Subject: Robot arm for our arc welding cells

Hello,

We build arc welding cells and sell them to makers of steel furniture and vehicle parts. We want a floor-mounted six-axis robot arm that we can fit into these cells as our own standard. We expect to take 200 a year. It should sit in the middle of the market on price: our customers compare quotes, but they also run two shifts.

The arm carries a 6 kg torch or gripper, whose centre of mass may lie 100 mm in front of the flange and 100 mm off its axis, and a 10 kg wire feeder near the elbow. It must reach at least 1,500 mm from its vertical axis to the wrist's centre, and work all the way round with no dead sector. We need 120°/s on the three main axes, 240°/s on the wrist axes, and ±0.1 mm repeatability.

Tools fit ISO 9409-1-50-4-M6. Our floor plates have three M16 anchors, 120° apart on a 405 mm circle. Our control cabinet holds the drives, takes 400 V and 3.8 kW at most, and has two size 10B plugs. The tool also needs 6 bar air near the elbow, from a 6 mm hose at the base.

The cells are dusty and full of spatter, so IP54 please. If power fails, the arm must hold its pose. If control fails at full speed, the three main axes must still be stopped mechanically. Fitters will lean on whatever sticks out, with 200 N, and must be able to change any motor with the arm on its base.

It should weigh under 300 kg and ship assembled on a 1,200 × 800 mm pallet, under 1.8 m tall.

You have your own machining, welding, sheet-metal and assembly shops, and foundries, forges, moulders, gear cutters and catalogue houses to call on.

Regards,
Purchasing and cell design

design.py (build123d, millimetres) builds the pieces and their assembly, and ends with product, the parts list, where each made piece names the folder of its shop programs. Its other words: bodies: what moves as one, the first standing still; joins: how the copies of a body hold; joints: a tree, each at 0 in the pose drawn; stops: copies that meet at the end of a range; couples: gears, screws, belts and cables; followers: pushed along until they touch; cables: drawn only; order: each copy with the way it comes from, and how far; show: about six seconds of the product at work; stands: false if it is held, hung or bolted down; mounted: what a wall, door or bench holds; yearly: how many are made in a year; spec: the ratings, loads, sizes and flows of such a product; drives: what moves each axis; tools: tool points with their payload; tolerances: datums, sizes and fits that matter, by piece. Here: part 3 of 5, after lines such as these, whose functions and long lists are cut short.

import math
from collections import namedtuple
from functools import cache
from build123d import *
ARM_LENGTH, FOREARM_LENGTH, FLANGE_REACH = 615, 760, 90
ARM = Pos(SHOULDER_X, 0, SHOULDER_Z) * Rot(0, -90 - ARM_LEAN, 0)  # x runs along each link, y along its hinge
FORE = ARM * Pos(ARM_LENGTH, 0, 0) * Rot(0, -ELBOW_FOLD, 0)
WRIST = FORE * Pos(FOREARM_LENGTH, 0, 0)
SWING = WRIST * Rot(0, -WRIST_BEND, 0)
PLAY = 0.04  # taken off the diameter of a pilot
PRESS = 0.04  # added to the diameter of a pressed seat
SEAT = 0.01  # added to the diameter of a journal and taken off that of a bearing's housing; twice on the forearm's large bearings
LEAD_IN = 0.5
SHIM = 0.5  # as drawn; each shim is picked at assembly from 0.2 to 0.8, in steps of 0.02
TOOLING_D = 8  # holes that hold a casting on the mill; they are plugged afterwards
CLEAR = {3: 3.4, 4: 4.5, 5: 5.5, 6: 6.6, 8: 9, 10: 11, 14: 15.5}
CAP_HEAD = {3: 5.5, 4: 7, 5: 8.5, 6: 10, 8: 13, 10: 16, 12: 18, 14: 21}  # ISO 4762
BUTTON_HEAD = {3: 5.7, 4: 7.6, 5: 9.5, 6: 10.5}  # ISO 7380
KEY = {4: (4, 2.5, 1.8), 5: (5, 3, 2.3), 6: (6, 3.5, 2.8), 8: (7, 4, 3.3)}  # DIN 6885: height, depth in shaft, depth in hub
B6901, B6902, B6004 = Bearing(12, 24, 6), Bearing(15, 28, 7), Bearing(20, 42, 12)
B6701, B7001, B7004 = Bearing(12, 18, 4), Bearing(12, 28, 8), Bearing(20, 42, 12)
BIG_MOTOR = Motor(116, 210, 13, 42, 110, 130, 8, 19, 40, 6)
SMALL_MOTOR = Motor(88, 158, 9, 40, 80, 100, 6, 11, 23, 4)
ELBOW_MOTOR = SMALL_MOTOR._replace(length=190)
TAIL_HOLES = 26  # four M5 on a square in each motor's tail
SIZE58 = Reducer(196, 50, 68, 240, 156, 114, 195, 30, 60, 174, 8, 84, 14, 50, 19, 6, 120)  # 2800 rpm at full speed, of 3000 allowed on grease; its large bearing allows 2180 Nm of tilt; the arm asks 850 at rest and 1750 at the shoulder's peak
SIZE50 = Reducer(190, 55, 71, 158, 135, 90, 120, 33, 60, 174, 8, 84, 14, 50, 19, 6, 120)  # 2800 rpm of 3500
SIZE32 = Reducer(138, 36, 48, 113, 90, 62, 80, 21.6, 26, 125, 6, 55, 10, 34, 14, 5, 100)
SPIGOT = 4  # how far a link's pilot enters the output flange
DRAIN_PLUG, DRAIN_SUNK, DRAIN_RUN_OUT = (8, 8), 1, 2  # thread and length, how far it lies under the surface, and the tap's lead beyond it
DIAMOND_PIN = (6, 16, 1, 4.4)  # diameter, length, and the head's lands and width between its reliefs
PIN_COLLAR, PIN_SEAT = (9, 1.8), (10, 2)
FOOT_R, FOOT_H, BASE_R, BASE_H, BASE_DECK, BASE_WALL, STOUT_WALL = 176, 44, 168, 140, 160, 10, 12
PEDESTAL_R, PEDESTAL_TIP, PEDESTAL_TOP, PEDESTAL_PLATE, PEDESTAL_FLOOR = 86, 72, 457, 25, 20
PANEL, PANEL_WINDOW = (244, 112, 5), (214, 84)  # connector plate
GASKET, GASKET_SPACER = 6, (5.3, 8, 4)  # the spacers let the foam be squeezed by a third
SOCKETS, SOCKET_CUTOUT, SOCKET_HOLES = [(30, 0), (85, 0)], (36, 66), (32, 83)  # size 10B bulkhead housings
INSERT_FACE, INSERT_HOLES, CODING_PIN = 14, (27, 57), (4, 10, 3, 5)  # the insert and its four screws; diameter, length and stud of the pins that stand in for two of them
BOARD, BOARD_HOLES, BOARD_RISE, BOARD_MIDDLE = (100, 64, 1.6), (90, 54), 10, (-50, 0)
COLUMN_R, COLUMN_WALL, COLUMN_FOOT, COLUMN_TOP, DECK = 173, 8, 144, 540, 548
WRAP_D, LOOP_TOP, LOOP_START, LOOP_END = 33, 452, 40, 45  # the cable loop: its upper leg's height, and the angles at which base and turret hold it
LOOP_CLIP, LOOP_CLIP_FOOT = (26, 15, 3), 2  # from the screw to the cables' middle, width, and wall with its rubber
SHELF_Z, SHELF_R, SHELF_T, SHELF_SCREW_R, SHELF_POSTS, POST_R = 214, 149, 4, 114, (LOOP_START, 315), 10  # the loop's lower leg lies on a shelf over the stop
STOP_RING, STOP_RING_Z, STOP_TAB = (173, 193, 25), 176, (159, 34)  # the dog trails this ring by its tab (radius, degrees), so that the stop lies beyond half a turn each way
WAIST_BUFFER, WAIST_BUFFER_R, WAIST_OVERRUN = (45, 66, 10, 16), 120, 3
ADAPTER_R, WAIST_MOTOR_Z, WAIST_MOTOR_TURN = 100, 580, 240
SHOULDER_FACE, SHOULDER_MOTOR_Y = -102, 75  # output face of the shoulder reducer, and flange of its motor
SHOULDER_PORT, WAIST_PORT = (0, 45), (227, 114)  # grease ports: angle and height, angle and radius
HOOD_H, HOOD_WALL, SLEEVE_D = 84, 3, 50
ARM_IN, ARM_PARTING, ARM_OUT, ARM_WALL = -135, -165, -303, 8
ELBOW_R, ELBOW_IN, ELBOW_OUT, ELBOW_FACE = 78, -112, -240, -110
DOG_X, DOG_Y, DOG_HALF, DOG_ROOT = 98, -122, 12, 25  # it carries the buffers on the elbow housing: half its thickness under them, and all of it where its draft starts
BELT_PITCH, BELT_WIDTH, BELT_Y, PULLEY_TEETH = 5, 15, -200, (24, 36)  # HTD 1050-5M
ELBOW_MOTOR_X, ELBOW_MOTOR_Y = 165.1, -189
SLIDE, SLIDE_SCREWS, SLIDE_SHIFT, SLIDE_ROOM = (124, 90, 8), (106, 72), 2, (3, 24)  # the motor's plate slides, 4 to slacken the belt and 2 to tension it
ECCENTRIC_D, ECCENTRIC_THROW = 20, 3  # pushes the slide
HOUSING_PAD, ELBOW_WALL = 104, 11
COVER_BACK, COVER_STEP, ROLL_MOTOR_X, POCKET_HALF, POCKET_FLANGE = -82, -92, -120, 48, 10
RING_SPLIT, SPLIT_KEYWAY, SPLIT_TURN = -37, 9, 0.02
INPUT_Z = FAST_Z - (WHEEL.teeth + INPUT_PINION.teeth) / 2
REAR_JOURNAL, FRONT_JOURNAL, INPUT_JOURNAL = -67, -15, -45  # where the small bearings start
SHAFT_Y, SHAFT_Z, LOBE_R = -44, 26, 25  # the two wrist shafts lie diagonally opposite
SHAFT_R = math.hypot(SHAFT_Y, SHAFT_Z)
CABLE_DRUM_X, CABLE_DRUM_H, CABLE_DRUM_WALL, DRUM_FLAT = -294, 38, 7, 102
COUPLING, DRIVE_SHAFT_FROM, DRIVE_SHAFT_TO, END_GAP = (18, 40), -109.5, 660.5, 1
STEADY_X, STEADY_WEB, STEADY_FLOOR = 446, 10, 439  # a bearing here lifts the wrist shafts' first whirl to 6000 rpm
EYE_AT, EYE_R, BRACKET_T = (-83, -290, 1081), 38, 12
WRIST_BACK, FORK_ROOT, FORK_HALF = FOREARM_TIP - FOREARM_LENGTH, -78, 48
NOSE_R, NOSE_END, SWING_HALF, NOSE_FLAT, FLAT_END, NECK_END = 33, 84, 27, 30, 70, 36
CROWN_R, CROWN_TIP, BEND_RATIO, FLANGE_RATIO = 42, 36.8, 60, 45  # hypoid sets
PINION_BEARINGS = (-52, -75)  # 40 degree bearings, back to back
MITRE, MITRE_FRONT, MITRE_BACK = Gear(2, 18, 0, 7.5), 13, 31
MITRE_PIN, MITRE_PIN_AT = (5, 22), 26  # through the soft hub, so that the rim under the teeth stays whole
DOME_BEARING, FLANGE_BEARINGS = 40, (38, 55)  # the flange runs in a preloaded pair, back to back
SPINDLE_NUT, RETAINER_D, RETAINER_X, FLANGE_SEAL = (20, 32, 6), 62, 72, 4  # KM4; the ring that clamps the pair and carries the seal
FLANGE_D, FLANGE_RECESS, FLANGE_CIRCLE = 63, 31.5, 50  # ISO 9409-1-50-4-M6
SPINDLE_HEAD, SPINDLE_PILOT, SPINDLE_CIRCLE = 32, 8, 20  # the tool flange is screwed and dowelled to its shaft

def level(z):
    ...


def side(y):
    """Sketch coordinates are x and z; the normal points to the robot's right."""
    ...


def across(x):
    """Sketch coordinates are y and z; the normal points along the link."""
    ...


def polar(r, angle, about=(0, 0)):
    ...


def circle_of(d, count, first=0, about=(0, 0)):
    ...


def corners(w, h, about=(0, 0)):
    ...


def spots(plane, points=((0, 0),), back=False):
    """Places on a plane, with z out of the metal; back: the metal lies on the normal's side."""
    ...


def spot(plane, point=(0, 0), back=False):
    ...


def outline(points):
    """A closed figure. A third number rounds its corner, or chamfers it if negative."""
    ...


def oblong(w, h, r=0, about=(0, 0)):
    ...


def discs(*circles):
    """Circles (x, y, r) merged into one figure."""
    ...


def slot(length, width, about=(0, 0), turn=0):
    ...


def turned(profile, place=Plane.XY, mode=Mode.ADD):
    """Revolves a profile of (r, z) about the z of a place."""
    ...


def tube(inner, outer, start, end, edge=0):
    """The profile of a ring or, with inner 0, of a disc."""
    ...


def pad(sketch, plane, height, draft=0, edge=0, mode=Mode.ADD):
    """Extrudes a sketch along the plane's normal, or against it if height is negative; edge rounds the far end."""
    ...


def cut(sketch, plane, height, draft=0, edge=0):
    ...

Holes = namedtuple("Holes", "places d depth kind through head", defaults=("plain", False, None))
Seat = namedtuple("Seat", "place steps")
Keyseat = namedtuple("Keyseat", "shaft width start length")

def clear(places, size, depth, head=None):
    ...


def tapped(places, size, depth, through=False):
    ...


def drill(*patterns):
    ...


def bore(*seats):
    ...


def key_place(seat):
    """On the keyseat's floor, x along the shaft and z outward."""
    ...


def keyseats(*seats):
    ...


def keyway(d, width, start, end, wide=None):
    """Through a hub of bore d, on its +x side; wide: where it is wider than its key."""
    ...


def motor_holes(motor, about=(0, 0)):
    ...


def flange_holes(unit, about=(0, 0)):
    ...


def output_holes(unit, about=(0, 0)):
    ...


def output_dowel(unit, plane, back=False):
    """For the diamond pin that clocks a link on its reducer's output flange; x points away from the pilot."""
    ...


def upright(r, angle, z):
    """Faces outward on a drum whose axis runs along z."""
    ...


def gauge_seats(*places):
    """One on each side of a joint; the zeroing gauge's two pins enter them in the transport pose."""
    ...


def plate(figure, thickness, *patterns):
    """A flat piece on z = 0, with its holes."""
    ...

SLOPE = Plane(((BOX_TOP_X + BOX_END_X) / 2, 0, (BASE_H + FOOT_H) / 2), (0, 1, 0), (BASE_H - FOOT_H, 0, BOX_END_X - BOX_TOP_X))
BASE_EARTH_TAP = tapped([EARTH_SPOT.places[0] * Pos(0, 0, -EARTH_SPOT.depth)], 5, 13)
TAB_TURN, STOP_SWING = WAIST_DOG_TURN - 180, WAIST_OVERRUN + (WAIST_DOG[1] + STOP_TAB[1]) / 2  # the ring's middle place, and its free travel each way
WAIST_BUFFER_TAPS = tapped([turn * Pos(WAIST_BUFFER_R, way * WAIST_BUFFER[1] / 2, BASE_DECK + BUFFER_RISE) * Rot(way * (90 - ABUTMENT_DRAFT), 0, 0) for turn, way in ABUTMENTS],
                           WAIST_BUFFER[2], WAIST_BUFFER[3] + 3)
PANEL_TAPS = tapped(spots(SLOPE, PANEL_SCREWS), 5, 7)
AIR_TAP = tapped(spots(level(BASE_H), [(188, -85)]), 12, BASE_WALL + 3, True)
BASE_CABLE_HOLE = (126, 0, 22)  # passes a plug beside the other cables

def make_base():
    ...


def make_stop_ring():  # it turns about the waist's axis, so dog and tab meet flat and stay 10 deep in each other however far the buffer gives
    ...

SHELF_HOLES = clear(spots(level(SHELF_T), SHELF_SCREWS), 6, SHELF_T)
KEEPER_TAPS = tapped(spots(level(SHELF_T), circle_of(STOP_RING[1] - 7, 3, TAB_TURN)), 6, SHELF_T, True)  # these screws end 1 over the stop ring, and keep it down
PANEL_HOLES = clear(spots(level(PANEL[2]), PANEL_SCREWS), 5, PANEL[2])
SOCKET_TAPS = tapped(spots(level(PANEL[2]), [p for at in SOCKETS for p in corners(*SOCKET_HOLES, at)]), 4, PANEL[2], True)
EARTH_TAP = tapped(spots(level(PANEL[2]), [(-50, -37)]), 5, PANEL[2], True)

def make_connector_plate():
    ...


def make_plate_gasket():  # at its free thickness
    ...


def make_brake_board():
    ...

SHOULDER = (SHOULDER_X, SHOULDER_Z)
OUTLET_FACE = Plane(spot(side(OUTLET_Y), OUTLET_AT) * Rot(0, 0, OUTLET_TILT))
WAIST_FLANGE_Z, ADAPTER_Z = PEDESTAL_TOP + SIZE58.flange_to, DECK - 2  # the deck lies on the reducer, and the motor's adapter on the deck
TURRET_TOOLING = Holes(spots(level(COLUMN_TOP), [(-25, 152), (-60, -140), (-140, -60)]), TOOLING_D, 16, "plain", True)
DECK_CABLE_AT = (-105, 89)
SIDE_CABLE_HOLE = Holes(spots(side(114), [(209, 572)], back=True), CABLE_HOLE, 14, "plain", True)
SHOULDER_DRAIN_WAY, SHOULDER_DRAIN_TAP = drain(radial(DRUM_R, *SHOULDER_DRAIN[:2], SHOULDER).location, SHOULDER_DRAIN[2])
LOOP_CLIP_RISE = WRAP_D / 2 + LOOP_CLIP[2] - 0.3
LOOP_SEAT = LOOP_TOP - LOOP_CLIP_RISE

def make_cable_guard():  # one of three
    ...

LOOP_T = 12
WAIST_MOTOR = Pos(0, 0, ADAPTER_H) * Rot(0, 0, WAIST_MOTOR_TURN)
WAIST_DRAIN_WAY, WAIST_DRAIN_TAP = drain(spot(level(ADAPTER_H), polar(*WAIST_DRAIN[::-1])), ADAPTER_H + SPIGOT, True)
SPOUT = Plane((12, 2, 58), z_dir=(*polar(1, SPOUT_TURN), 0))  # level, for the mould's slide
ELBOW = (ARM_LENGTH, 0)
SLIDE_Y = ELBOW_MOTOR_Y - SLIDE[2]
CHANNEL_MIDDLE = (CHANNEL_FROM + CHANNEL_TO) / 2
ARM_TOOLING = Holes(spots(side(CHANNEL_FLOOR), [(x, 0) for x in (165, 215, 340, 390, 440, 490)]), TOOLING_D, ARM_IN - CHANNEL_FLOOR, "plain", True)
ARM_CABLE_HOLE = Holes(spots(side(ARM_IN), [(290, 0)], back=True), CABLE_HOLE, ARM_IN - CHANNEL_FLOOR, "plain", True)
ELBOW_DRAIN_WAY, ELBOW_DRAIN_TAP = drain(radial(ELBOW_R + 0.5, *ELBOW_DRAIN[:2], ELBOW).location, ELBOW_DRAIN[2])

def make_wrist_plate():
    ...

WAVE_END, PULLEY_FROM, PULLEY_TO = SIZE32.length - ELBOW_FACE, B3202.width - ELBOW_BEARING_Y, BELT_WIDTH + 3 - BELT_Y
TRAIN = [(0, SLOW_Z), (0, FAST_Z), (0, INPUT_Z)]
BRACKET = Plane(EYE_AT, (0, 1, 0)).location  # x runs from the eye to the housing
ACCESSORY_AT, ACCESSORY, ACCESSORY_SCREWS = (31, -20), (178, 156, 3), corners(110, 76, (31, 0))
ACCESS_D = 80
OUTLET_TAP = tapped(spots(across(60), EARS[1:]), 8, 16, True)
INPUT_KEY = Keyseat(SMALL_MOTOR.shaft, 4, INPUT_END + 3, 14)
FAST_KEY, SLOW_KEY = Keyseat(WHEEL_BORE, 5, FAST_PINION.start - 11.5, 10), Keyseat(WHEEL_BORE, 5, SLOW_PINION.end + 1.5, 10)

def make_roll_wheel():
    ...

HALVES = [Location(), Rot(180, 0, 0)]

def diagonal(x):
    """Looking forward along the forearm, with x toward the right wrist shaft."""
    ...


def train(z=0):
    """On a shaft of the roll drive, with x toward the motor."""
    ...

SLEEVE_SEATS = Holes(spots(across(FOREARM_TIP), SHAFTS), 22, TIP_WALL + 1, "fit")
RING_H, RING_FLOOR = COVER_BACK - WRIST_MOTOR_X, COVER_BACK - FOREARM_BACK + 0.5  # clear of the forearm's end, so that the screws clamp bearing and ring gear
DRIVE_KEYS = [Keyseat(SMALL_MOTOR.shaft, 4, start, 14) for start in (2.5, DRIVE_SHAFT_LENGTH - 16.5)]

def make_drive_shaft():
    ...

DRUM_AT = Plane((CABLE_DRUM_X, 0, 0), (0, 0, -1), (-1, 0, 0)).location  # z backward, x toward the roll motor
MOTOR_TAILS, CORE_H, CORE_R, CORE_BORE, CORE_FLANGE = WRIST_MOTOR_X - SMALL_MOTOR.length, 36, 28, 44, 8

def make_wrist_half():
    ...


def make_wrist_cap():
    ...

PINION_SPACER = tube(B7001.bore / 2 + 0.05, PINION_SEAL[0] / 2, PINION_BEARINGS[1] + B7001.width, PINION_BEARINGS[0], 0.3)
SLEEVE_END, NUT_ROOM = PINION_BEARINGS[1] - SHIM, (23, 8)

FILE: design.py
PINION_SLEEVE = [(9.5, WRIST_BACK - 8, -0.3), ((SLEEVE_SEATS.d - PLAY) / 2, WRIST_BACK - 8, -0.4), ((SLEEVE_SEATS.d - PLAY) / 2, WRIST_BACK), ((B7001.outside - PLAY) / 2, WRIST_BACK),
                 ((B7001.outside - PLAY) / 2, SLEEVE_END, -0.4), (NUT_ROOM[0] / 2, SLEEVE_END, -0.3), (NUT_ROOM[0] / 2, SLEEVE_END - NUT_ROOM[1]), (9.5, SLEEVE_END - NUT_ROOM[1] - 2)]


def make_pinion_spacer():
    with BuildPart() as spacer:
        turned(PINION_SPACER)
    return spacer.part


def make_pinion_sleeve():  # holds the pinion's bearings and pilots the wrist
    with BuildPart() as sleeve:
        turned(PINION_SLEEVE)
    return sleeve.part


CROWN_SCREWS, CROWN_PILOT = circle_of(52, 6, 30), 40
PAIR_END = FLANGE_BEARINGS[1] + B7004.width
FLANGE_BACK = FLANGE_REACH - 10
RETAINER_FACE = FLANGE_BACK - 1
# The shim behind the flange's bearings sets the mitre's depth; the one in front is picked so that the retainer nips them by 0.03
NOSE_SEAT = Seat(spot(across(NOSE_END)), [(FLANGE_D + 1, NOSE_END - RETAINER_FACE), (RETAINER_D + 0.4, NOSE_END - RETAINER_X), (B7004.outside - 2 * SEAT, NOSE_END - FLANGE_BEARINGS[0] + SHIM, "fit"),
                                         (39, NOSE_END - 11)])
RETAINER_SCREWS = [polar(26, a) for a in (30, 150, 210, 330)]
RETAINER_TAPS = tapped(spots(Plane((RETAINER_X, 0, 0), (0, 0, -1), (1, 0, 0)), RETAINER_SCREWS), 4, 8.5)
CROWN_SEAT = Seat(spot(side(-SWING_HALF)), [(CROWN_PILOT, SWING_HALF + 10, "fit")])
SWING_BEARING_SEAT = Seat(spot(side(SWING_HALF), back=True), [(B6902.outside - SEAT, B6902.width, "fit"), (24, 18)])
CROWN_TAPS = tapped(spots(side(-SWING_HALF), CROWN_SCREWS), 4, 6.5)
SWING_GAUGES = gauge_seats(spot(level(NOSE_R)), spot(across(RETAINER_X), (0, -FLANGE_CIRCLE / 2)))  # the second is reached through the tool flange's dowel hole and the retainer


def make_swing_body():
    with BuildPart() as swing:
        turned([(0, NECK_END), (NOSE_R, NECK_END), (NOSE_R, NOSE_END), (0, NOSE_END)], across(0))
        for way in (1, -1):
            cut(oblong(FLAT_END, 80, 0, (FLAT_END / 2, 0)), side(way * SWING_HALF), -way * 10)
            cut(oblong(FLAT_END, 80, 0, (FLAT_END / 2, 0)), level(way * NOSE_FLAT), way * 10)
        pad(discs((0, 0, NOSE_R)), side(SWING_HALF), 2 * SWING_HALF)
        pad(oblong(NECK_END, 2 * NOSE_R, 0, (NECK_END / 2, 0)), side(SWING_HALF), 2 * SWING_HALF)
        bore(NOSE_SEAT, CROWN_SEAT, SWING_BEARING_SEAT)
        drill(CROWN_TAPS, RETAINER_TAPS, SWING_GAUGES)
    return swing.part


RETAINER = [(18, PAIR_END + SHIM, -0.3), ((B7004.outside - PLAY - 2 * SEAT) / 2, PAIR_END + SHIM, -LEAD_IN), ((B7004.outside - PLAY - 2 * SEAT) / 2, RETAINER_X), (RETAINER_D / 2, RETAINER_X, -0.3),
            (RETAINER_D / 2, RETAINER_FACE, -0.3), (B7004.outside / 2, RETAINER_FACE, -0.3), (B7004.outside / 2, RETAINER_FACE - FLANGE_SEAL), (18, RETAINER_FACE - FLANGE_SEAL)]
RETAINER_HOLES = clear(spots(level(RETAINER_FACE), RETAINER_SCREWS), 4, RETAINER_FACE - RETAINER_X, (7.5, 4.2))
RETAINER_GAUGE_WAY = clear(spots(level(RETAINER_FACE), [(FLANGE_CIRCLE / 2, 0)]), 4, RETAINER_FACE - RETAINER_X)


def make_bearing_retainer():  # its bore passes over the flange shaft's head
    with BuildPart() as retainer:
        turned(RETAINER)
        drill(RETAINER_HOLES, RETAINER_GAUGE_WAY)
    return retainer.part


# z runs to the robot's right
CROSS_R, CROSS_END, CROSS_COLLAR = (B6902.bore + SEAT) / 2, DOME_BEARING + B6902.width, B6902.width - SWING_HALF
CROSS_SHAFT = [(0, -CROSS_END), (CROSS_R, -CROSS_END, -0.5), (CROSS_R, CROSS_COLLAR), (8.7, CROSS_COLLAR, -0.3), (8.7, MITRE_FRONT, -0.3), (CROSS_R, MITRE_FRONT), (CROSS_R, CROSS_END, -0.5), (0, CROSS_END)]
CROSS_KEY, GEAR_BORE = Keyseat(B6902.bore, 5, 0.5 - DOME_BEARING, 12), B6902.bore + 2 * SEAT - PRESS  # the flange's crown wheel is keyed and pressed on, against a shim
MITRE_BORE, MITRE_BEARING = B6902.bore, MITRE_BACK + SHIM


def pin_hole(d):
    """Across a mitre gear's hub, or its shaft."""
    return Holes([upright(d / 2, 0, MITRE_PIN_AT)], MITRE_PIN[0], d, "ream", True)


SHAFT_PIN_HOLE = pin_hole(MITRE_BORE + 1)


def make_cross_shaft():
    with BuildPart() as shaft:
        turned(CROSS_SHAFT)
        keyseats(CROSS_KEY)
        drill(SHAFT_PIN_HOLE)
    return shaft.part


FLANGE_R, FLANGE_COLLAR, RECESS_FLOOR = (B7004.bore + SEAT) / 2, FLANGE_BEARINGS[0] + B7004.width, FLANGE_REACH - 6
THREAD_END, PILOT_END = FLANGE_BEARINGS[0] + 1.5, RECESS_FLOOR - 0.5  # M20x1 from the gear's shoulder, for the nut that draws the inner rings up
FLANGE_STEP = THREAD_END + 2
FLANGE_SHAFT = [(0, MITRE_FRONT + 0.5), (CROSS_R, MITRE_FRONT + 0.5, -0.5), (CROSS_R, MITRE_BACK), (SPINDLE_NUT[0] / 2, MITRE_BACK, -0.7), (SPINDLE_NUT[0] / 2, FLANGE_STEP - 0.5), (FLANGE_R, FLANGE_STEP),
                (FLANGE_R, PAIR_END), (13.4, PAIR_END), (13.4, PAIR_END + 2.5),
                (SPINDLE_HEAD / 2, PAIR_END + 2.5, -0.5), (SPINDLE_HEAD / 2, FLANGE_BACK, -0.8), ((SPINDLE_PILOT - PLAY) / 2, FLANGE_BACK), ((SPINDLE_PILOT - PLAY) / 2, PILOT_END, -LEAD_IN), (0, PILOT_END)]
SPINDLE_HOLES = circle_of(SPINDLE_CIRCLE, 6)
SPINDLE_DOWEL, SPINDLE_TAPS = Holes(spots(level(FLANGE_BACK), SPINDLE_HOLES[:1]), 4, 6.5, "fit"), tapped(spots(level(FLANGE_BACK), SPINDLE_HOLES[1:]), 4, 7.5)
TOOL_FLANGE = [(SPINDLE_PILOT / 2, FLANGE_BACK, -LEAD_IN), (FLANGE_D / 2, FLANGE_BACK, -0.5), (FLANGE_D / 2, FLANGE_REACH, -0.5), (FLANGE_RECESS / 2, FLANGE_REACH, -LEAD_IN),
               (FLANGE_RECESS / 2, RECESS_FLOOR), (SPINDLE_PILOT / 2, RECESS_FLOOR)]
WEB_DOWEL = Holes(spots(level(RECESS_FLOOR), SPINDLE_HOLES[:1]), 4, RECESS_FLOOR - FLANGE_BACK, "ream", True)
WEB_HOLES = Holes(spots(level(RECESS_FLOOR), SPINDLE_HOLES[1:]), CLEAR[4], RECESS_FLOOR - FLANGE_BACK, "sink", True, 9)
TOOL_TAPS = tapped(spots(level(FLANGE_REACH), circle_of(FLANGE_CIRCLE, 4, 45)), 6, FLANGE_REACH - FLANGE_BACK, True)
TOOL_DOWEL = Holes(spots(level(FLANGE_REACH), [(FLANGE_CIRCLE / 2, 0)]), 6, FLANGE_REACH - FLANGE_BACK, "ream", True)


def make_flange_shaft():
    with BuildPart() as shaft:
        turned(FLANGE_SHAFT)
        drill(SPINDLE_TAPS, SPINDLE_DOWEL, SHAFT_PIN_HOLE)
    return shaft.part


def make_tool_flange():
    with BuildPart() as flange:
        turned(TOOL_FLANGE)
        drill(TOOL_TAPS, TOOL_DOWEL, WEB_HOLES, WEB_DOWEL)
    return flange.part


# ---------------------------------------------------------------- bought parts
def lathed(profile, *patterns):
    with BuildPart() as part:
        turned(profile)
        drill(*patterns)
    return part.part


def shank(size, length):
    tip = min(0.12 * size, 0.6)
    return [(size / 2, 0), (size / 2, -length, -tip), (0, -length)]


def with_socket(profile, size, top, depth):
    with BuildPart() as screw:
        turned(profile)
        with BuildSketch(level(top)):
            RegularPolygon(size / 2, 6, major_radius=False)
        extrude(amount=-depth, mode=Mode.SUBTRACT)
    return screw.part


@cache
def cap_screw(size, length):  # ISO 4762
    return with_socket([(0, size), (CAP_HEAD[size] / 2, size, -size / 10), (CAP_HEAD[size] / 2, 0), *shank(size, length)], round(size * 0.8), size, 0.55 * size)


@cache
def button_screw(size, length):  # ISO 7380
    r, h = BUTTON_HEAD[size] / 2, 0.55 * size
    return with_socket([(0, h), (0.42 * r, h), (0.9 * r, 0.4 * h), (r, 0.15 * h), (r, 0), *shank(size, length)], 0.6 * size, h, 0.6 * h)


@cache
def sunk_screw(size, length):  # ISO 10642
    return with_socket([(0, 0), (1.12 * size, 0), (size / 2, -0.62 * size), *shank(size, length)[1:]], 0.6 * size, 0, 0.44 * size)


@cache
def set_screw(size, length):  # ISO 4026
    return with_socket([(0, 0), *shank(size, length)], size / 2, 0, 0.39 * length)


def hexagon(flats, start, end):
    with BuildSketch(mode=Mode.PRIVATE) as figure:
        RegularPolygon(flats / 2, 6, major_radius=False)
    pad(figure.sketch, level(start), end - start)


def make_nut():  # ISO 4032 M8
    with BuildPart() as nut:
        hexagon(13, 0, 6.8)
        cut(discs((0, 0, 4)), Plane.XY, 6.8)
    return nut.part


@cache
def ring(inner, outer, width, edge=0):
    """Washers, spacers and dowels, standing on z = 0."""
    return lathed(tube(inner / 2, outer / 2, 0, width, edge))


def make_diamond_pin():  # its head bears only at two lands on y, across the line to the pilot, so the distance between the two may stray by 0.1
    d, length, land, width = DIAMOND_PIN
    foot, collar, head, under = (d + SEAT) / 2, PIN_COLLAR[0] / 2, (d - PLAY / 2) / 2, -PIN_SEAT[1]
    over = under + PIN_COLLAR[1]
    with BuildPart() as pin:
        turned([(0, -length / 2), (foot, -length / 2, -0.6), (foot, under), (collar, under), (collar, over), (head, over), (head, length / 2, -0.6), (0, length / 2)])
        for way in (1, -1):
            cut(outline([(way * x, y) for x, y in ((land / 2, d / 2), (width / 2, 0), (land / 2, -d / 2), (d, -d / 2), (d, d / 2))]), level(over), length)
    return pin.part


@cache
def bearing_ring(bearing, outer):
    """The outer part takes in balls and seals, which run in the inner ring's raceway."""
    r, middle = bearing.bore / 2 + 0.16 * (bearing.outside - bearing.bore), bearing.width / 2
    half, deep = bearing.width / 4, 0.05 * (bearing.outside - bearing.bore)
    race = [(r, middle - half), (r - deep, middle - half / 2), (r - deep, middle + half / 2), (r, middle + half)]
    if outer:
        return lathed([*[(x + 0.03, z) for x, z in [(r, 0), *race, (r, bearing.width)]], (bearing.outside / 2, bearing.width, -0.3), (bearing.outside / 2, 0, -0.3)])
    return lathed([(bearing.bore / 2, 0, -0.3), (r, 0), *race, (r, bearing.width), (bearing.bore / 2, bearing.width, -0.3)])


@cache
def circlip(inner, outer, width):
    with BuildPart() as clip:
        turned(tube(inner / 2, outer / 2, 0, width))
        cut(oblong(outer, inner / 5, 0, (outer / 2, 0)), Plane.XY, width)
    return clip.part


@cache
def lip_seal(inner, outer, width):
    r, o, wall = inner / 2, outer / 2, (outer - inner) / 7
    return lathed([(r, 0), (r + wall, 0), (r + wall, 0.6 * width), (o - wall, 0.6 * width), (o - wall, 0), (o, 0, -0.3), (o, width), (r + wall / 2, width), (r, width / 3)])


@cache
def key(width, length):  # DIN 6885 A, tight in its seat
    return plate(slot(length - 0.1, width + 2 * SEAT), KEY[width][0])


def shaft_key(seat):
    """A key that comes fitted to a bought shaft."""
    pad(slot(seat.length, seat.width), Plane(key_place(seat)), KEY[seat.width][0])


@cache
def keyed_sleeve(bore_d, outside, length, width):
    with BuildPart() as sleeve:
        turned(tube(bore_d / 2, outside / 2, 0, length, 0.5))
        keyway(bore_d, width, 0, length)
    return sleeve.part


def motor_inside(motor):
    """Radius of the stator, of the rotor and of the bearings; where the stack starts and ends; where the rear shield lies."""
    return round(0.43 * motor.side), round(0.24 * motor.side), motor.shaft + 4, motor.neck + 12, motor.length - 72, motor.length - 50


def brake_r(motor):
    return round(0.32 * motor.side)


def motor_tail_taps(motor):
    return tapped(spots(level(motor.length), corners(2 * TAIL_HOLES, 2 * TAIL_HOLES)), 5, 8)


@cache
def motor_case(motor):
    stator, _, bearing, start, end, shield = motor_inside(motor)
    half, head = motor.side / 2, CAP_HEAD[motor.bolt] / 2 + 1
    with BuildPart() as case:
        pad(oblong(motor.side, motor.side, 7), Plane.XY, motor.flange)
        turned([(0, -3), ((motor.pilot - PLAY) / 2, -3, -LEAD_IN), ((motor.pilot - PLAY) / 2, 0), (half - 3, 0), (half - 3, motor.neck), (0, motor.neck)])
        pad(outline([(*p, -0.14 * motor.side) for p in corners(motor.side, motor.side)]), level(motor.neck), motor.length - motor.neck, 0, 2)
        cut(discs(*[(*p, head) for p in motor_holes(motor)]), level(motor.flange), motor.length)
        with BuildSketch(mode=Mode.PRIVATE) as ribs:
            with PolarLocations(half, 4):
                with Locations(*[(0, way * 0.01 * share * motor.side) for way in (1, -1) for share in (18, 28)]):
                    Rectangle(5, 0.05 * motor.side)
        cut(ribs.sketch, level(motor.neck + 5), motor.length - motor.neck - 38)
        seam = outline([(*p, -0.14 * motor.side) for p in corners(motor.side - 1.2, motor.side - 1.2)])
        cut(oblong(2 * motor.side, 2 * motor.side) - seam, level(motor.length - 31), 1)  # where the tail cap meets the body
        neck = motor.shaft / 2 + 3
        turned([(0, -3), (neck, -3), (neck, 6), (bearing, 6), (bearing, 20), (stator - 5, 20), (stator - 5, start - 12), (stator, start - 12), (stator, shield), (bearing, shield), (bearing, shield + 10),
                (neck, shield + 10), (neck, shield + 13), (brake_r(motor), shield + 13), (brake_r(motor), motor.length - 14), (0, motor.length - 14)], mode=Mode.SUBTRACT)
        drill(clear(spots(level(motor.flange), motor_holes(motor)), motor.bolt, motor.flange), motor_tail_taps(motor))
    return case.part


@cache
def motor_stator(motor):  # stack and end windings
    stator, rotor, _, start, end, _ = motor_inside(motor)
    return lathed([(rotor + 0.6, start), (rotor + 4, start), (rotor + 4, start - 11, 3), (stator - 5, start - 11, 3), (stator - 5, start), (stator, start), (stator, end), (stator - 5, end),
                   (stator - 5, end + 11, 3), (rotor + 4, end + 11, 3), (rotor + 4, end), (rotor + 0.6, end)])


def motor_end_tap(motor):  # DIN 332 D
    return tapped(spots(level(-motor.shaft_length), back=True), motor.key, 2.5 * motor.key)


@cache
def motor_rotor(motor):
    _, rotor, _, start, end, shield = motor_inside(motor)
    r, journal = motor.shaft / 2, motor.shaft / 2 + 2
    with BuildPart() as shaft:
        turned([(0, -motor.shaft_length), (r, -motor.shaft_length, -0.5), (r, -3.5), (journal, -3.5), (journal, 16), (journal + 2, 16), (journal + 2, start), (rotor, start), (rotor, end), (journal + 2, end),
                (journal + 2, shield), (journal, shield), (journal, motor.length - 15), (0, motor.length - 15)])
        shaft_key(Keyseat(motor.shaft, motor.key, 2 - motor.shaft_length, round(0.7 * motor.shaft_length)))
        drill(motor_end_tap(motor))
    return shaft.part


def motor_bearing(motor):
    return ring(motor.shaft + 4.1, 2 * motor_inside(motor)[2], 10, 0.3)


def motor_brake(motor):  # 24 V, closed by springs
    return ring(motor.shaft + 4.4, 2 * brake_r(motor), 14, 0.5)


def motor_resolver(motor):
    return ring(motor.shaft + 4.6, 37, 7, 0.5)


@cache
def make_motor_plate():
    return plate(oblong(76, 24, 1.5), 0.5)


PLUG_OUT, PLUG_BACK = 19, 22  # from the motor's side to the plug's axis, and from the tail to its foot
LONG_PLUG, SHORT_PLUG = 106, 90


@cache
def plug(length):
    """An angled socket with its plug; z is the motor's axis, and the foot stands on y = 0."""
    with BuildPart() as body:
        pad(oblong(26, 26, 3), side(0), 5)
        pad(oblong(24, 34, 8, (0, -3)), side(-5), PLUG_OUT + 7, 0, 6)
        turned([(0, -14), (13, -14), (13, -26), (15, -26, -1), (15, -38, -0.7), (14, -38), (14, -40), (15, -40, -0.7), (15, -56, -1), (14, -56), (14, 16 - length), (15, 16 - length, -1),
                (15, 4 - length, -1), (10, 4 - length), (9, -length), (0, -length)], Pos(0, -PLUG_OUT, 0))
    return body.part


def reducer_inside(unit):
    """Radius of the flexspline, height of the output ring, and half the diagonal of a roller."""
    return unit.pilot / 2 - 4.5, unit.race, unit.output / 17


def reducer_taps(unit):
    return tapped(spots(Plane.XY, output_holes(unit), back=True), unit.out_bolt, 1.5 * unit.out_bolt)


WAIST_UNIT_TAPS = tapped(spots(level(SIZE58.flange_to), flange_holes(SIZE58)), SIZE58.bolt, 16)
WAIST_RACE_TOP = SIZE58.race + 6


def raceway(unit, play):
    _, high, half = reducer_inside(unit)
    return [polar(half + play, a, (unit.output / 2, high / 2 + 2)) for a in (0, 90, 180, 270)]


def housing_blank(unit, step):
    """Outer race and circular spline; step: where the body ends."""
    cup, high, _ = reducer_inside(unit)
    turned([(unit.output / 2 + 0.05, 3), ((unit.body - PLAY) / 2, 3, -1), ((unit.body - PLAY) / 2, step), (unit.flange / 2, step, -0.5), (unit.flange / 2, unit.flange_to, -0.5),
            ((unit.pilot - PLAY) / 2, unit.flange_to), ((unit.pilot - PLAY) / 2, unit.flange_to + 5, -LEAD_IN), (cup + 0.05, unit.flange_to + 5), (cup + 0.05, unit.flange_from),
            (cup + 3, unit.flange_from), (cup + 3, high - 0.1), (unit.output / 2 + 0.05, high - 0.1)])
    turned(raceway(unit, 0), mode=Mode.SUBTRACT)


def reducer_housing(unit, port):  # port: angle and height of the grease port
    with BuildPart() as housing:
        housing_blank(unit, unit.flange_from)
        drill(clear(spots(level(unit.flange_to), flange_holes(unit)), unit.bolt, unit.flange_to - unit.flange_from),
              Holes([upright(unit.body / 2, *port)], 4.1, unit.body / 2 - reducer_inside(unit)[0] - 2, "plain", True))
    return housing.part


def make_waist_reducer_housing():  # its grease port opens upward
    angle, r = WAIST_PORT
    with BuildPart() as housing:
        housing_blank(SIZE58, WAIST_RACE_TOP)
        drill(WAIST_UNIT_TAPS, Holes(spots(level(WAIST_RACE_TOP), [polar(r, angle)]), 4.1, 5, "flat"),
              Holes([upright(r, angle, WAIST_RACE_TOP - 3.5)], 3, r - reducer_inside(SIZE58)[0] - 2, "plain", True))
    return housing.part


@cache
def reducer_rollers(unit):
    return lathed(raceway(unit, 0))


@cache
def reducer_output(unit):  # output flange, inner race and flexspline
    cup, high, _ = reducer_inside(unit)
    with BuildPart() as output:
        turned([(0, SPIGOT + 1), (unit.recess / 2, SPIGOT + 1), (unit.recess / 2, 0, -LEAD_IN), (unit.output / 2, 0, -0.5), (unit.output / 2, high), (cup, high), (cup, unit.flange_to + 3),
                (cup - 1.2, unit.flange_to + 3), (cup - 1.2, high + 2), (0, high + 2)])
        turned(raceway(unit, 0.05), mode=Mode.SUBTRACT)
        drill(reducer_taps(unit), output_dowel(unit, Plane.XY, back=True))
    return output.part


@cache
def wave_generator(unit, floor=None):  # floor: of the recess for the end washer in a long hub
    cup, hub = reducer_inside(unit)[0] - 1.25, unit.bore / 2 + (8 if floor else 6)
    start, cam = unit.flange_from - 1, unit.flange_to
    with BuildPart() as wave:
        turned([(unit.bore / 2 + 0.01, start), (hub, start), (hub, start + 5), (cup - 14, start + 5), (cup - 14, start + 2), (cup, start + 2, -0.5), (cup, cam + 1, -0.5), (cup - 14, cam + 1),
                (cup - 14, cam - 3), (hub, cam - 3), (hub, unit.length - 1), (hub - 2.5, unit.length - 1), (hub - 2.5, unit.length), (unit.bore / 2 + 0.01, unit.length, -LEAD_IN)])
        keyway(unit.bore, unit.key, start, unit.length)
        if floor:
            turned(tube(0, 13.5, start, floor), mode=Mode.SUBTRACT)
    return wave.part


def pulley_r(teeth):
    return teeth * BELT_PITCH / math.tau - 0.57


def pulley(teeth, bore_d, width, start, flanges, floor=None):  # HTD 5M; with one flange it slides into the belt; floor: of a recess for the end washer
    r, near = pulley_r(teeth), -BELT_Y - 1.5
    inner = [(r + 3, near - 1.5), (r + 3, near)] if flanges == 2 else [(r - 2.5, near - 1.5), (r - 2.5, near)]
    with BuildPart() as wheel:
        turned([(bore_d / 2, start, -0.3), (10, start), (10, near - 1.5), *inner, (r, near, -1 if flanges == 1 else 0), (r, PULLEY_TO - 1.5), (r + 3, PULLEY_TO - 1.5), (r + 3, PULLEY_TO), (bore_d / 2, PULLEY_TO)])
        cut(discs(*[(*p, 1.6) for p in circle_of(2 * r - 1.2, teeth)]), level(near), PULLEY_TO - 1.5 - near)
        keyway(bore_d, width, start, PULLEY_TO)
        if floor:
            turned(tube(0, 9.5, floor, PULLEY_TO), mode=Mode.SUBTRACT)
    return wheel.part


def make_eccentric():  # its screw lies at the origin
    with BuildPart() as eccentric:
        pad(discs((0, ECCENTRIC_THROW, ECCENTRIC_D / 2)), Plane.XY, SLIDE[2])
        hexagon(10, SLIDE[2], SLIDE[2] + 5)
        cut(discs((0, 0, 2.6)), Plane.XY, SLIDE[2] + 5)
    return eccentric.part


def make_belt():
    span, (small, large) = ARM_LENGTH - ELBOW_MOTOR_X, (pulley_r(teeth) + 0.02 for teeth in PULLEY_TEETH)
    turn = 90 + math.degrees(math.asin((large - small) / span))
    with BuildPart() as belt:
        for thick, mode in ((1.7, Mode.ADD), (0, Mode.SUBTRACT)):
            a, b = ([polar(r + thick, angle, at) for angle in angles] for r, at, angles in ((small, (ELBOW_MOTOR_X, 0), (turn, 180, -turn)), (large, ELBOW, (-turn, 0, turn))))
            with BuildSketch(side(BELT_Y)):
                with BuildLine():
                    ThreePointArc(*a)
                    Line(a[2], b[0])
                    ThreePointArc(*b)
                    Line(b[2], a[0])
                make_face()
            extrude(amount=BELT_WIDTH, dir=(0, -1, 0), mode=mode)
    return belt.part


def crown_rim(back):
    return [(CROWN_R, back, -0.3), (CROWN_R, CROWN_TIP - 3), (CROWN_R - 1, CROWN_TIP), (31.5, CROWN_TIP), (30.5, CROWN_TIP - 0.8), (20, CROWN_TIP - 0.8)]


def make_bend_crown():  # z runs outward from the middle of the wrist
    seat, housing = MITRE_BEARING + B6902.width, (B6902.outside - SEAT) / 2
    return lathed([(12.5, SWING_HALF - 3), ((CROWN_PILOT - PLAY) / 2, SWING_HALF - 3, -LEAD_IN), ((CROWN_PILOT - PLAY) / 2, SWING_HALF), *crown_rim(SWING_HALF), (20, seat), (housing, seat),
                   (housing, MITRE_BEARING), (12.5, MITRE_BEARING)], clear(spots(level(CROWN_TIP - 0.8), CROWN_SCREWS), 4, 9, (7.5, 4.4)))


def make_flange_crown():
    with BuildPart() as crown:
        turned([(GEAR_BORE / 2, SWING_HALF + SHIM, -0.3), *crown_rim(SWING_HALF + SHIM), (18, DOME_BEARING - 1.5), (9.5, DOME_BEARING - 1.5), (9.5, DOME_BEARING), (GEAR_BORE / 2, DOME_BEARING, -0.3)])
        keyway(B6902.bore, 5, SWING_HALF, DOME_BEARING)
    return crown.part


PINION_NUT = (12, 22, 4)  # KM1
PINION_THREAD, PINION_END = PINION_BEARINGS[1] - PINION_NUT[2] - 0.3, DRIVE_SHAFT_TO + END_GAP - FOREARM_LENGTH
PINION_KEY = Keyseat(SMALL_MOTOR.shaft, 4, PINION_END + 2, 14)


def hypoid_pinion(head):
    seat, collar, thread = (B7001.bore + SEAT) / 2, PINION_BEARINGS[0] + B7001.width, PINION_BEARINGS[1] + 1.5
    with BuildPart() as pinion:
        turned([(0, PINION_END), (SMALL_MOTOR.shaft / 2, PINION_END, -0.5), (SMALL_MOTOR.shaft / 2, PINION_THREAD), (PINION_NUT[0] / 2, PINION_THREAD), (PINION_NUT[0] / 2, thread),
                (seat, thread + 0.5), (seat, collar), (8.4, collar), (8.4, collar + 3), (7, collar + 4.5), (7, -32), (head, -17, -0.8), (0, -17)])
        keyseats(PINION_KEY)
    return pinion.part


def lock_nut(thread, outside, width, face):  # DIN 981; its narrow face lies on z = 0
    with BuildPart() as nut:
        turned([(thread / 2, 0), (face / 2, 0), (face / 2, -0.6), (outside / 2, -1.8), (outside / 2, -width), (thread / 2, -width)])
        for turn in range(0, 360, 90):
            cut(Rot(0, 0, turn) * oblong(4, 3, 0, (outside / 2, 0)), Plane.XY, -width)
    return nut.part


def make_mitre_gear():  # the apex lies at the origin
    cone, m = MITRE.module * MITRE.teeth / 2 * math.sqrt(2), MITRE.module
    point = lambda high, wide, share: tuple(share * v for v in ((cone + high) / math.sqrt(2), wide, (cone - high) / math.sqrt(2)))
    flat = lambda high, share: point(high, 0, share)[::2]
    inner = 1 - MITRE.end / cone
    flanks = [(high * m, wide * m) for high, wide in ((-1.25, 0.52), (-0.8, 0.57), (-0.45, 0.63), (-0.2, 0.71), (0, 0.79), (0.2, 0.89), (0.45, 1.02), (0.75, 1.21), (1.1, 1.45))]  # half a gap, lapped to 0.02 of play
    with BuildPart() as gear:
        turned([(MITRE_BORE / 2, MITRE_FRONT, -0.3), (10.5, MITRE_FRONT), flat(-1.6 * m, inner), flat(m, inner), flat(m, 1), flat(-2.5 * m, 1), (12, flat(-2.5 * m, 1)[1]), (12, MITRE_BACK),
                (MITRE_BORE / 2, MITRE_BACK, -0.3)])
        with BuildPart(mode=Mode.PRIVATE) as gap:
            loft([Face(Wire.make_polygon([point(h, w, share) for h, w in flanks] + [point(h, -w, share) for h, w in flanks[::-1]])) for share in (inner - 0.05, 1.05)], ruled=True)
        with PolarLocations(0, MITRE.teeth, 180 / MITRE.teeth):
            add(gap.part, mode=Mode.SUBTRACT)
        turned(tube(19, 21, 0, MITRE_BACK), mode=Mode.SUBTRACT)
        drill(pin_hole(26))
    return gear.part


@cache
def buffer(d, height, thread, stud):
    return lathed([(0, height), (d / 2 - 1, height, 4), (d / 2, 2), (d / 2, 0), *shank(thread, stud)])


def make_waist_buffer():  # polyurethane between two steel plates, drawn as one piece
    d, length, thread, stud = WAIST_BUFFER
    return lathed([(0, length), (d / 2, length, -1), (d / 2, length - 3), (d / 2 - 0.3, length - 3), (d / 2 - 0.3, 3), (d / 2, 3), (d / 2, 0), *shank(thread, stud)])


def make_loop_clip():  # its screw lies at the origin; the rubber grips the wrapped cables
    reach, width, wall = LOOP_CLIP
    with BuildPart() as clip:
        turned(tube(WRAP_D / 2 - 0.5, WRAP_D / 2 - 0.5 + wall, -width / 2, width / 2), spot(side(0), (reach, LOOP_CLIP_RISE)))
        pad(oblong(reach + 4, width, 0, (reach / 2 - 6, 0)), Plane.XY, LOOP_CLIP_FOOT)
        cut(discs((0, 0, 3.2)), Plane.XY, LOOP_CLIP_FOOT)
    return clip.part


def nipple(tail, flush=False):  # M6, DIN 71412 or, flush, DIN 3405; the tail leads the grease across a gap to the reducer's port
    with BuildPart() as fitting:
        head = [(0, 1.5), (2, 3), (3.3, 3)] if flush else [(0, 12), (3.2, 12, 1.5), (3.2, 8.5), (2.2, 7.5), (2.2, 6), (3.3, 4)]
        turned([*head, (3.3, 0), *shank(6, 5)])
        hexagon(7, 0, 1.5 if flush else 3.5)
        turned(tube(0, 2, -tail, 0, 0.5))
    return fitting.part


def make_hose_clip():  # band and worm housing; the worm, and the sleeve under the band, are left out
    r, width, band, worm = SLEEVE_D / 2 - 0.55, 9, 0.7, 3.4
    with BuildPart() as clip:
        turned(tube(r, r + band, 0, width))
        turned(tube(worm, worm + band, -7, 7), spot(across(0), (r + worm + band + 0.1, width / 2)))
    return clip.part


def make_blanking_plug():  # squeezed in its hole
    return lathed([(0, -6), (TOOLING_D / 2 + 0.15, -6, -1), (TOOLING_D / 2 + 0.15, 0), (5.5, 0), (5.5, 1, 0.8), (0, 1)])


def make_sealing_cap():  # a steel cup whose 0.8 mm rubber coat is squeezed by a fifth, drawn as one piece
    r = ACCESS_D / 2 + 0.15
    return lathed([(0, -1), (r, -1, -0.5), (r, -11, -1), (r - 3, -11), (r - 3, -3.5), (0, -3.5)])


def make_air_outlet():  # shut until the tool's hose is plugged in
    with BuildPart() as outlet:
        turned([(0, 28), (7, 28, -1), (7, 0), (4, 0), (4, -14), (2.5, -14), (2.5, -26, -0.5), (0, -26)])
        hexagon(14, 0, 6)
        turned(tube(0, 1.8, -26, 28), mode=Mode.SUBTRACT)
    return outlet.part


def make_air_inlet():
    with BuildPart() as inlet:
        turned([(0, 46), (10, 46, 2), (10, 14), (8, 14), (8, 0), *shank(12, 10)])
        hexagon(19, 0, 8)
        turned([(0, -13), (8, -13, 2), (8, 24, 1), (6, 24), (6, 32), (0, 32)], spot(across(0), (0, 34)))
        turned(tube(0, 2.5, -10, 38), mode=Mode.SUBTRACT)
        turned(tube(0, 2, 0, 32), spot(across(0), (0, 34)), Mode.SUBTRACT)
    return inlet.part


def make_earth_lug():
    with BuildPart() as lug:
        pad(slot(22, 9, (6.5, 0)), Plane.XY, 0.8)
        turned(tube(0, 2.5, 10, 18), spot(across(0), (0, 2.8)))
        cut(discs((0, 0, 2.65)), Plane.XY, 1)
    return lug.part


@cache
def grommet(hole, bundle, depth, rim=2):
    """Slit, so that it closes round cables that have their plugs; it grips them and is squeezed in its hole."""
    return lathed([(bundle / 2, -depth), (hole / 2 + 0.15, -depth, -1), (hole / 2 + 0.15, 0), (hole / 2 + 2.5, 0), (hole / 2 + 2.5, rim, 1), (bundle / 2, rim)])


@cache
def cable_tie(count):  # pulled tight round cables that lie side by side
    with BuildPart() as tie:
        pad(slot(11 * count + 1, 12), level(-2.4), 4.8)
        pad(oblong(6, 5, 1, (0, 7.5)), level(-3), 6)
        cut(slot(11 * count - 1.8, 9.2), level(-3), 6)
    return tie.part


INSERT_TAPS = tapped(spots(level(INSERT_FACE), corners(*INSERT_HOLES)), CODING_PIN[2], CODING_PIN[3] + 1)


@cache
def coding_pin(d, length, thread, stud):
    return lathed([(0, length), (d / 2, length, -LEAD_IN), (d / 2, 0), *shank(thread, stud)])


def make_socket():  # size 10B bulkhead housing with its insert
    with BuildPart() as socket:
        pad(oblong(43, 93, 4), Plane.XY, 4)
        pad(oblong(43, 72, 5), level(4), 24)
        cut(oblong(35, 64, 3), level(INSERT_FACE), 14)
        pad(oblong(34, 56, 2), Plane.XY, -18)
        drill(clear(spots(level(4), corners(*SOCKET_HOLES)), 4, 4), INSERT_TAPS)
    return socket.part


# ---------------------------------------------------------------- places
FLIP = Rot(180, 0, 0)
PANEL_AT = SLOPE.location * Pos(0, 0, GASKET_SPACER[2])
# One socket has its pins at the top and the other at the bottom; each cabinet plug has them at the other end, and so enters only its own socket
CODING_PINS = [PANEL_AT * Pos(*SOCKETS[k // 2], PANEL[2]) * place for k, place in enumerate(INSERT_TAPS.places)]
BOARD_AT = PANEL_AT * Pos(*BOARD_MIDDLE, -BOARD_RISE) * FLIP
AIR_AT = AIR_TAP.places[0] * Rot(0, 0, -20)
EARTHS = [PANEL_AT * EARTH_TAP.places[0] * Pos(0, 0, -PANEL[2]) * FLIP, *BASE_EARTH_TAP.places]
STOP_RING_AT, SHELF_AT = Pos(0, 0, STOP_RING_Z) * Rot(0, 0, TAB_TURN), Pos(0, 0, SHELF_Z)

GROMMETS = [spot(level(DECK), DECK_CABLE_AT), SIDE_CABLE_HOLE.places[0], *[ARM * ARM_CABLE_HOLE.places[0] * wall for wall in (Location(), Pos(0, 0, -ARM_CABLE_HOLE.depth) * FLIP)]]
BLANKS = [*TURRET_TOOLING.places, *[ARM * place for place in ARM_TOOLING.places], *[ARM * place * Pos(0, 0, -ARM_TOOLING.depth) * FLIP for place in ARM_TOOLING.places[2:]]]
OUTLET_PLACE = FORE * OUTLET_TAP.places[0]
LOOP_AT = Rot(0, 0, LOOP_END) * side(LOOP_T / 2).location
DECK_CLAMP = spot(level(BASE_DECK), BASE_CABLE_HOLE[:2])
LOOP_CLIPS = [Rot(0, 0, angle) * Pos(SHELF_SCREW_R, 0, z) for angle, z in ((LOOP_START, SHELF_Z + SHELF_T), (LOOP_END, LOOP_SEAT))]
SHELF_HEADS = [*[at * Pos(0, 0, LOOP_CLIP_FOOT) for at in LOOP_CLIPS], *[SHELF_AT * place for place in SHELF_HOLES.places[1:] + KEEPER_TAPS.places]]
SPOUT_AT = OUTLET_FACE.location * SPOUT.location
EYE_BUSHES = [BRACKET, BRACKET * Pos(0, 0, -BRACKET_T) * FLIP]
TIED = [(45, -92, -78), (-44, -88, -92), (-170, -62, -140)]  # on the wrist cables' way along the elbow housing
BUNDLED = [((189, -158, -2), (-0.98, -0.11, 0.19), (-0.18, 0.92, -0.36)), ((143, -97, -53), (-0.44, -0.7, 0.56), (-0.88, 0.22, -0.42))]  # between bracket and housing: where, across and along
TIES = [FORE * Plane(at, (0, -1, 1), (1, 0, 0)).location for at in TIED]
WAIST_UNIT = Pos(0, 0, PEDESTAL_TOP)
ADAPTER_AT = Pos(0, 0, ADAPTER_Z)
DRAINS = [place * Pos(0, 0, -DRAIN_SUNK) for place in (ADAPTER_AT * WAIST_DRAIN_TAP.places[0], SHOULDER_DRAIN_TAP.places[0], ARM * ELBOW_DRAIN_TAP.places[0])]
WAVE_FLOOR = WAIST_MOTOR_Z - BIG_MOTOR.shaft_length - 1 - PEDESTAL_TOP
SHOULDER_AXIS = spot(side(0), SHOULDER, back=True)
SHOULDER_UNIT = SHOULDER_AXIS * Pos(0, 0, SHOULDER_FACE)
ELBOW_AXIS = ARM * spot(side(0), ELBOW)
ELBOW_UNIT = ELBOW_AXIS * Pos(0, 0, -ELBOW_FACE)
BELT_AXIS = ARM * spot(side(0), (ELBOW_MOTOR_X, 0))
SLIDE_AT = ARM * spot(side(SLIDE_Y), (ELBOW_MOTOR_X, 0), back=True)
CHANNEL_AT = ARM * spot(side(ARM_OUT), (CHANNEL_MIDDLE, 0))
ACCESSORY_PLACE = FORE * side(HOUSING_PAD + ACCESSORY[2]).location
DOG_PLACES = [FORE * spot(level(way * DOG_HALF), (DOG_X, DOG_Y), back=way < 0) for way in (1, -1)]
ROLL_AXIS = FORE * train()
SLOW_AXIS, FAST_AXIS, INPUT_AXIS = ROLL_SHAFTS = [FORE * train(z) for _, z in TRAIN]
RING_AT = FORE * diagonal(COVER_BACK).location
CORE_AT = FORE * diagonal(MOTOR_TAILS).location
LID_AT = FORE * DRUM_AT * Pos(0, 0, CABLE_DRUM_H)
DRIVE_AXES = [FORE * half * Plane((0, SHAFT_Y, SHAFT_Z), (0, -SHAFT_Y, -SHAFT_Z), (1, 0, 0)).location for half in HALVES]  # the keys point inward
PINION_AXES = [axis * Pos(0, 0, FOREARM_LENGTH) for axis in DRIVE_AXES]
CHEEKS = [WRIST * half for half in HALVES]
CHEEK_AXES = [cheek * side(0).location for cheek in CHEEKS]
CROSS_AXIS, NOSE_AXIS = SWING * side(0).location, SWING * Plane((0, 0, 0), (0, 0, -1), (1, 0, 0)).location
BIG_MOTORS = [ADAPTER_AT * WAIST_MOTOR, SHOULDER_AXIS * Pos(0, 0, SHOULDER_MOTOR_Y) * Rot(0, 0, -90)]
ELBOW_MOTOR_AT = SLIDE_AT * Pos(0, 0, SLIDE[2])
SMALL_MOTORS = [FORE * Plane((ROLL_MOTOR_X, 0, INPUT_Z), (0, 0, -1), (-1, 0, 0)).location, *[RING_AT * Rot(0, 0, turn) * Pos(SHAFT_R, 0, RING_H) for turn in (0, 180)]]
BIG_ROTORS = [BIG_MOTORS[0], BIG_MOTORS[1] * Rot(0, 0, 90)]
SMALL_ROTORS = [SMALL_MOTORS[0], *[at * Rot(0, 0, 180) for at in SMALL_MOTORS[1:]]]
BIG_SHIELD, ELBOW_SHIELD, SMALL_SHIELD = (motor_inside(motor)[-1] for motor in (BIG_MOTOR, ELBOW_MOTOR, SMALL_MOTOR))
PULLEY_FLOOR = SMALL_MOTOR.shaft_length + 0.5 - ELBOW_MOTOR_Y
ROLL_BEARINGS = [axis * Pos(0, 0, x) for axis, front in zip(ROLL_SHAFTS, (FRONT_JOURNAL, FRONT_JOURNAL, INPUT_JOURNAL)) for x in (REAR_JOURNAL, front)]
PINION_PLACES = [axis * Pos(0, 0, x) for axis in PINION_AXES for x in PINION_BEARINGS]
STEADIES = [axis * Pos(0, 0, STEADY_FLOOR) for axis in DRIVE_AXES]
WRIST_BEARINGS = [CROSS_AXIS * Pos(0, 0, z) for z in (DOME_BEARING, -CROSS_END, MITRE_BEARING, -SWING_HALF)]
BEARING_SHIMS = [*[axis * Pos(0, 0, x) for axis in PINION_AXES for x in (PINION_BEARINGS[0] + B7001.width, SLEEVE_END)], *[axis * Pos(0, 0, CROSS_END) for axis in CHEEK_AXES]]
END_WASHERS = [WAIST_UNIT * Pos(0, 0, WAVE_FLOOR) * FLIP, SHOULDER_UNIT * Pos(0, 0, SIZE50.flange_from - 1) * FLIP]
ELBOW_WASHERS = [ELBOW_AXIS * Pos(0, 0, PULLEY_TO), ELBOW_UNIT * Pos(0, 0, SIZE32.flange_from - 1) * FLIP]  # on the pulley and on the wave generator
SETTING_AT = ROLL_AXIS * Rot(0, 0, SPLIT_TURN)
SHAFT_KEYS = [INPUT_AXIS * key_place(INPUT_KEY), *[axis * Pos(0, 0, DRIVE_SHAFT_FROM) * key_place(seat) for axis in DRIVE_AXES for seat in DRIVE_KEYS],
              *[axis * key_place(PINION_KEY) for axis in PINION_AXES]]
GEAR_KEYS = [FAST_AXIS * key_place(FAST_KEY), SLOW_AXIS * key_place(SLOW_KEY)]
WRIST_KEY = CROSS_AXIS * key_place(CROSS_KEY)
MITRE_PINS = [axis * upright(-MITRE_PIN[1] / 2, 0, MITRE_PIN_AT) for axis in (CROSS_AXIS, NOSE_AXIS)]
PULLEY_RETAINER = BELT_AXIS * Pos(0, 0, PULLEY_FLOOR)


def plug_place(at, motor, shift=0):
    return at * Pos(shift, -motor.side / 2, motor.length - PLUG_BACK)


BIG_PLUGS = [plug_place(at, BIG_MOTOR) for at in BIG_MOTORS]
ELBOW_PLUG = plug_place(ELBOW_MOTOR_AT, ELBOW_MOTOR)
SMALL_PLUGS = [plug_place(at, SMALL_MOTOR, shift) for at, shift in zip(SMALL_MOTORS, (0, -14, -14))]


def label_place(at, motor):
    return at * Plane((motor.side / 2, 0, motor.neck + 54), (0, 0, 1), (1, 0, 0)).location


def on(frame, holes, rise=0):
    """Where the heads bear: rise above the mouths of the holes."""
    return [frame * place * Pos(0, 0, rise) for place in holes.places]


def motor_screws(motors, motor):
    return [at * Pos(*p, motor.flange) for at in motors for p in motor_holes(motor)]


if __name__ == "__main__":
    here, guard, lug, pinion_nut = Location(), make_cable_guard(), make_earth_lug(), lock_nut(*PINION_NUT, 16.8)
    waist_buffer, loop_clip, diamond_pin = make_waist_buffer(), make_loop_clip(), make_diamond_pin()
    half, cap, mitre, wheel, drive_shaft = make_wrist_half(), make_wrist_cap(), make_mitre_gear(), make_roll_wheel(), make_drive_shaft()
    socket, blank, nut, wrist_plate, spacer, sleeve = make_socket(), make_blanking_plug(), make_nut(), make_wrist_plate(), make_pinion_spacer(), make_pinion_sleeve()
    assembly = Compound(children=[
        here * make_base(),  # Base-1
        SLOPE.location * make_plate_gasket(),  # Plate gasket-1
        *[p * ring(*GASKET_SPACER) for p in PANEL_TAPS.places],  # Gasket spacer
        PANEL_AT * make_connector_plate(),  # Connector plate-1
        *[p * button_screw(5, 14) for p in on(PANEL_AT, PANEL_HOLES)],  # Plate screw
        *[PANEL_AT * Pos(*at, PANEL[2]) * socket for at in SOCKETS],  # Socket
        *[p * cap_screw(4, 8) for p in on(PANEL_AT, SOCKET_TAPS, 4)],  # Socket screw
        *[at * coding_pin(*CODING_PIN) for at in CODING_PINS],  # Coding pin
        *[at * lug for at in EARTHS],  # Earth lug
        *[at * Pos(0, 0, 0.8) * ring(5.3, 10, 0.6) for at in EARTHS],  # Earth lock washer
        EARTHS[0] * Pos(0, 0, 1.4) * cap_screw(5, 6),  # Earth screw-1
        EARTHS[1] * Pos(0, 0, 1.4) * cap_screw(5, 12),  # Base earth screw-1
        *[BOARD_AT * Pos(*at, -BOARD_RISE) * ring(3.2, 6, BOARD_RISE) for at in corners(*BOARD_HOLES)],  # Board spacer
        BOARD_AT * make_brake_board(),  # Brake board-1
        *[BOARD_AT * Pos(*at, BOARD[2]) * cap_screw(3, 16) for at in corners(*BOARD_HOLES)],  # Board screw
        AIR_AT * make_air_inlet(),  # Air inlet-1
        STOP_RING_AT * make_stop_ring(),  # Stop ring-1
        *[p * waist_buffer for p in WAIST_BUFFER_TAPS.places],  # Waist buffer
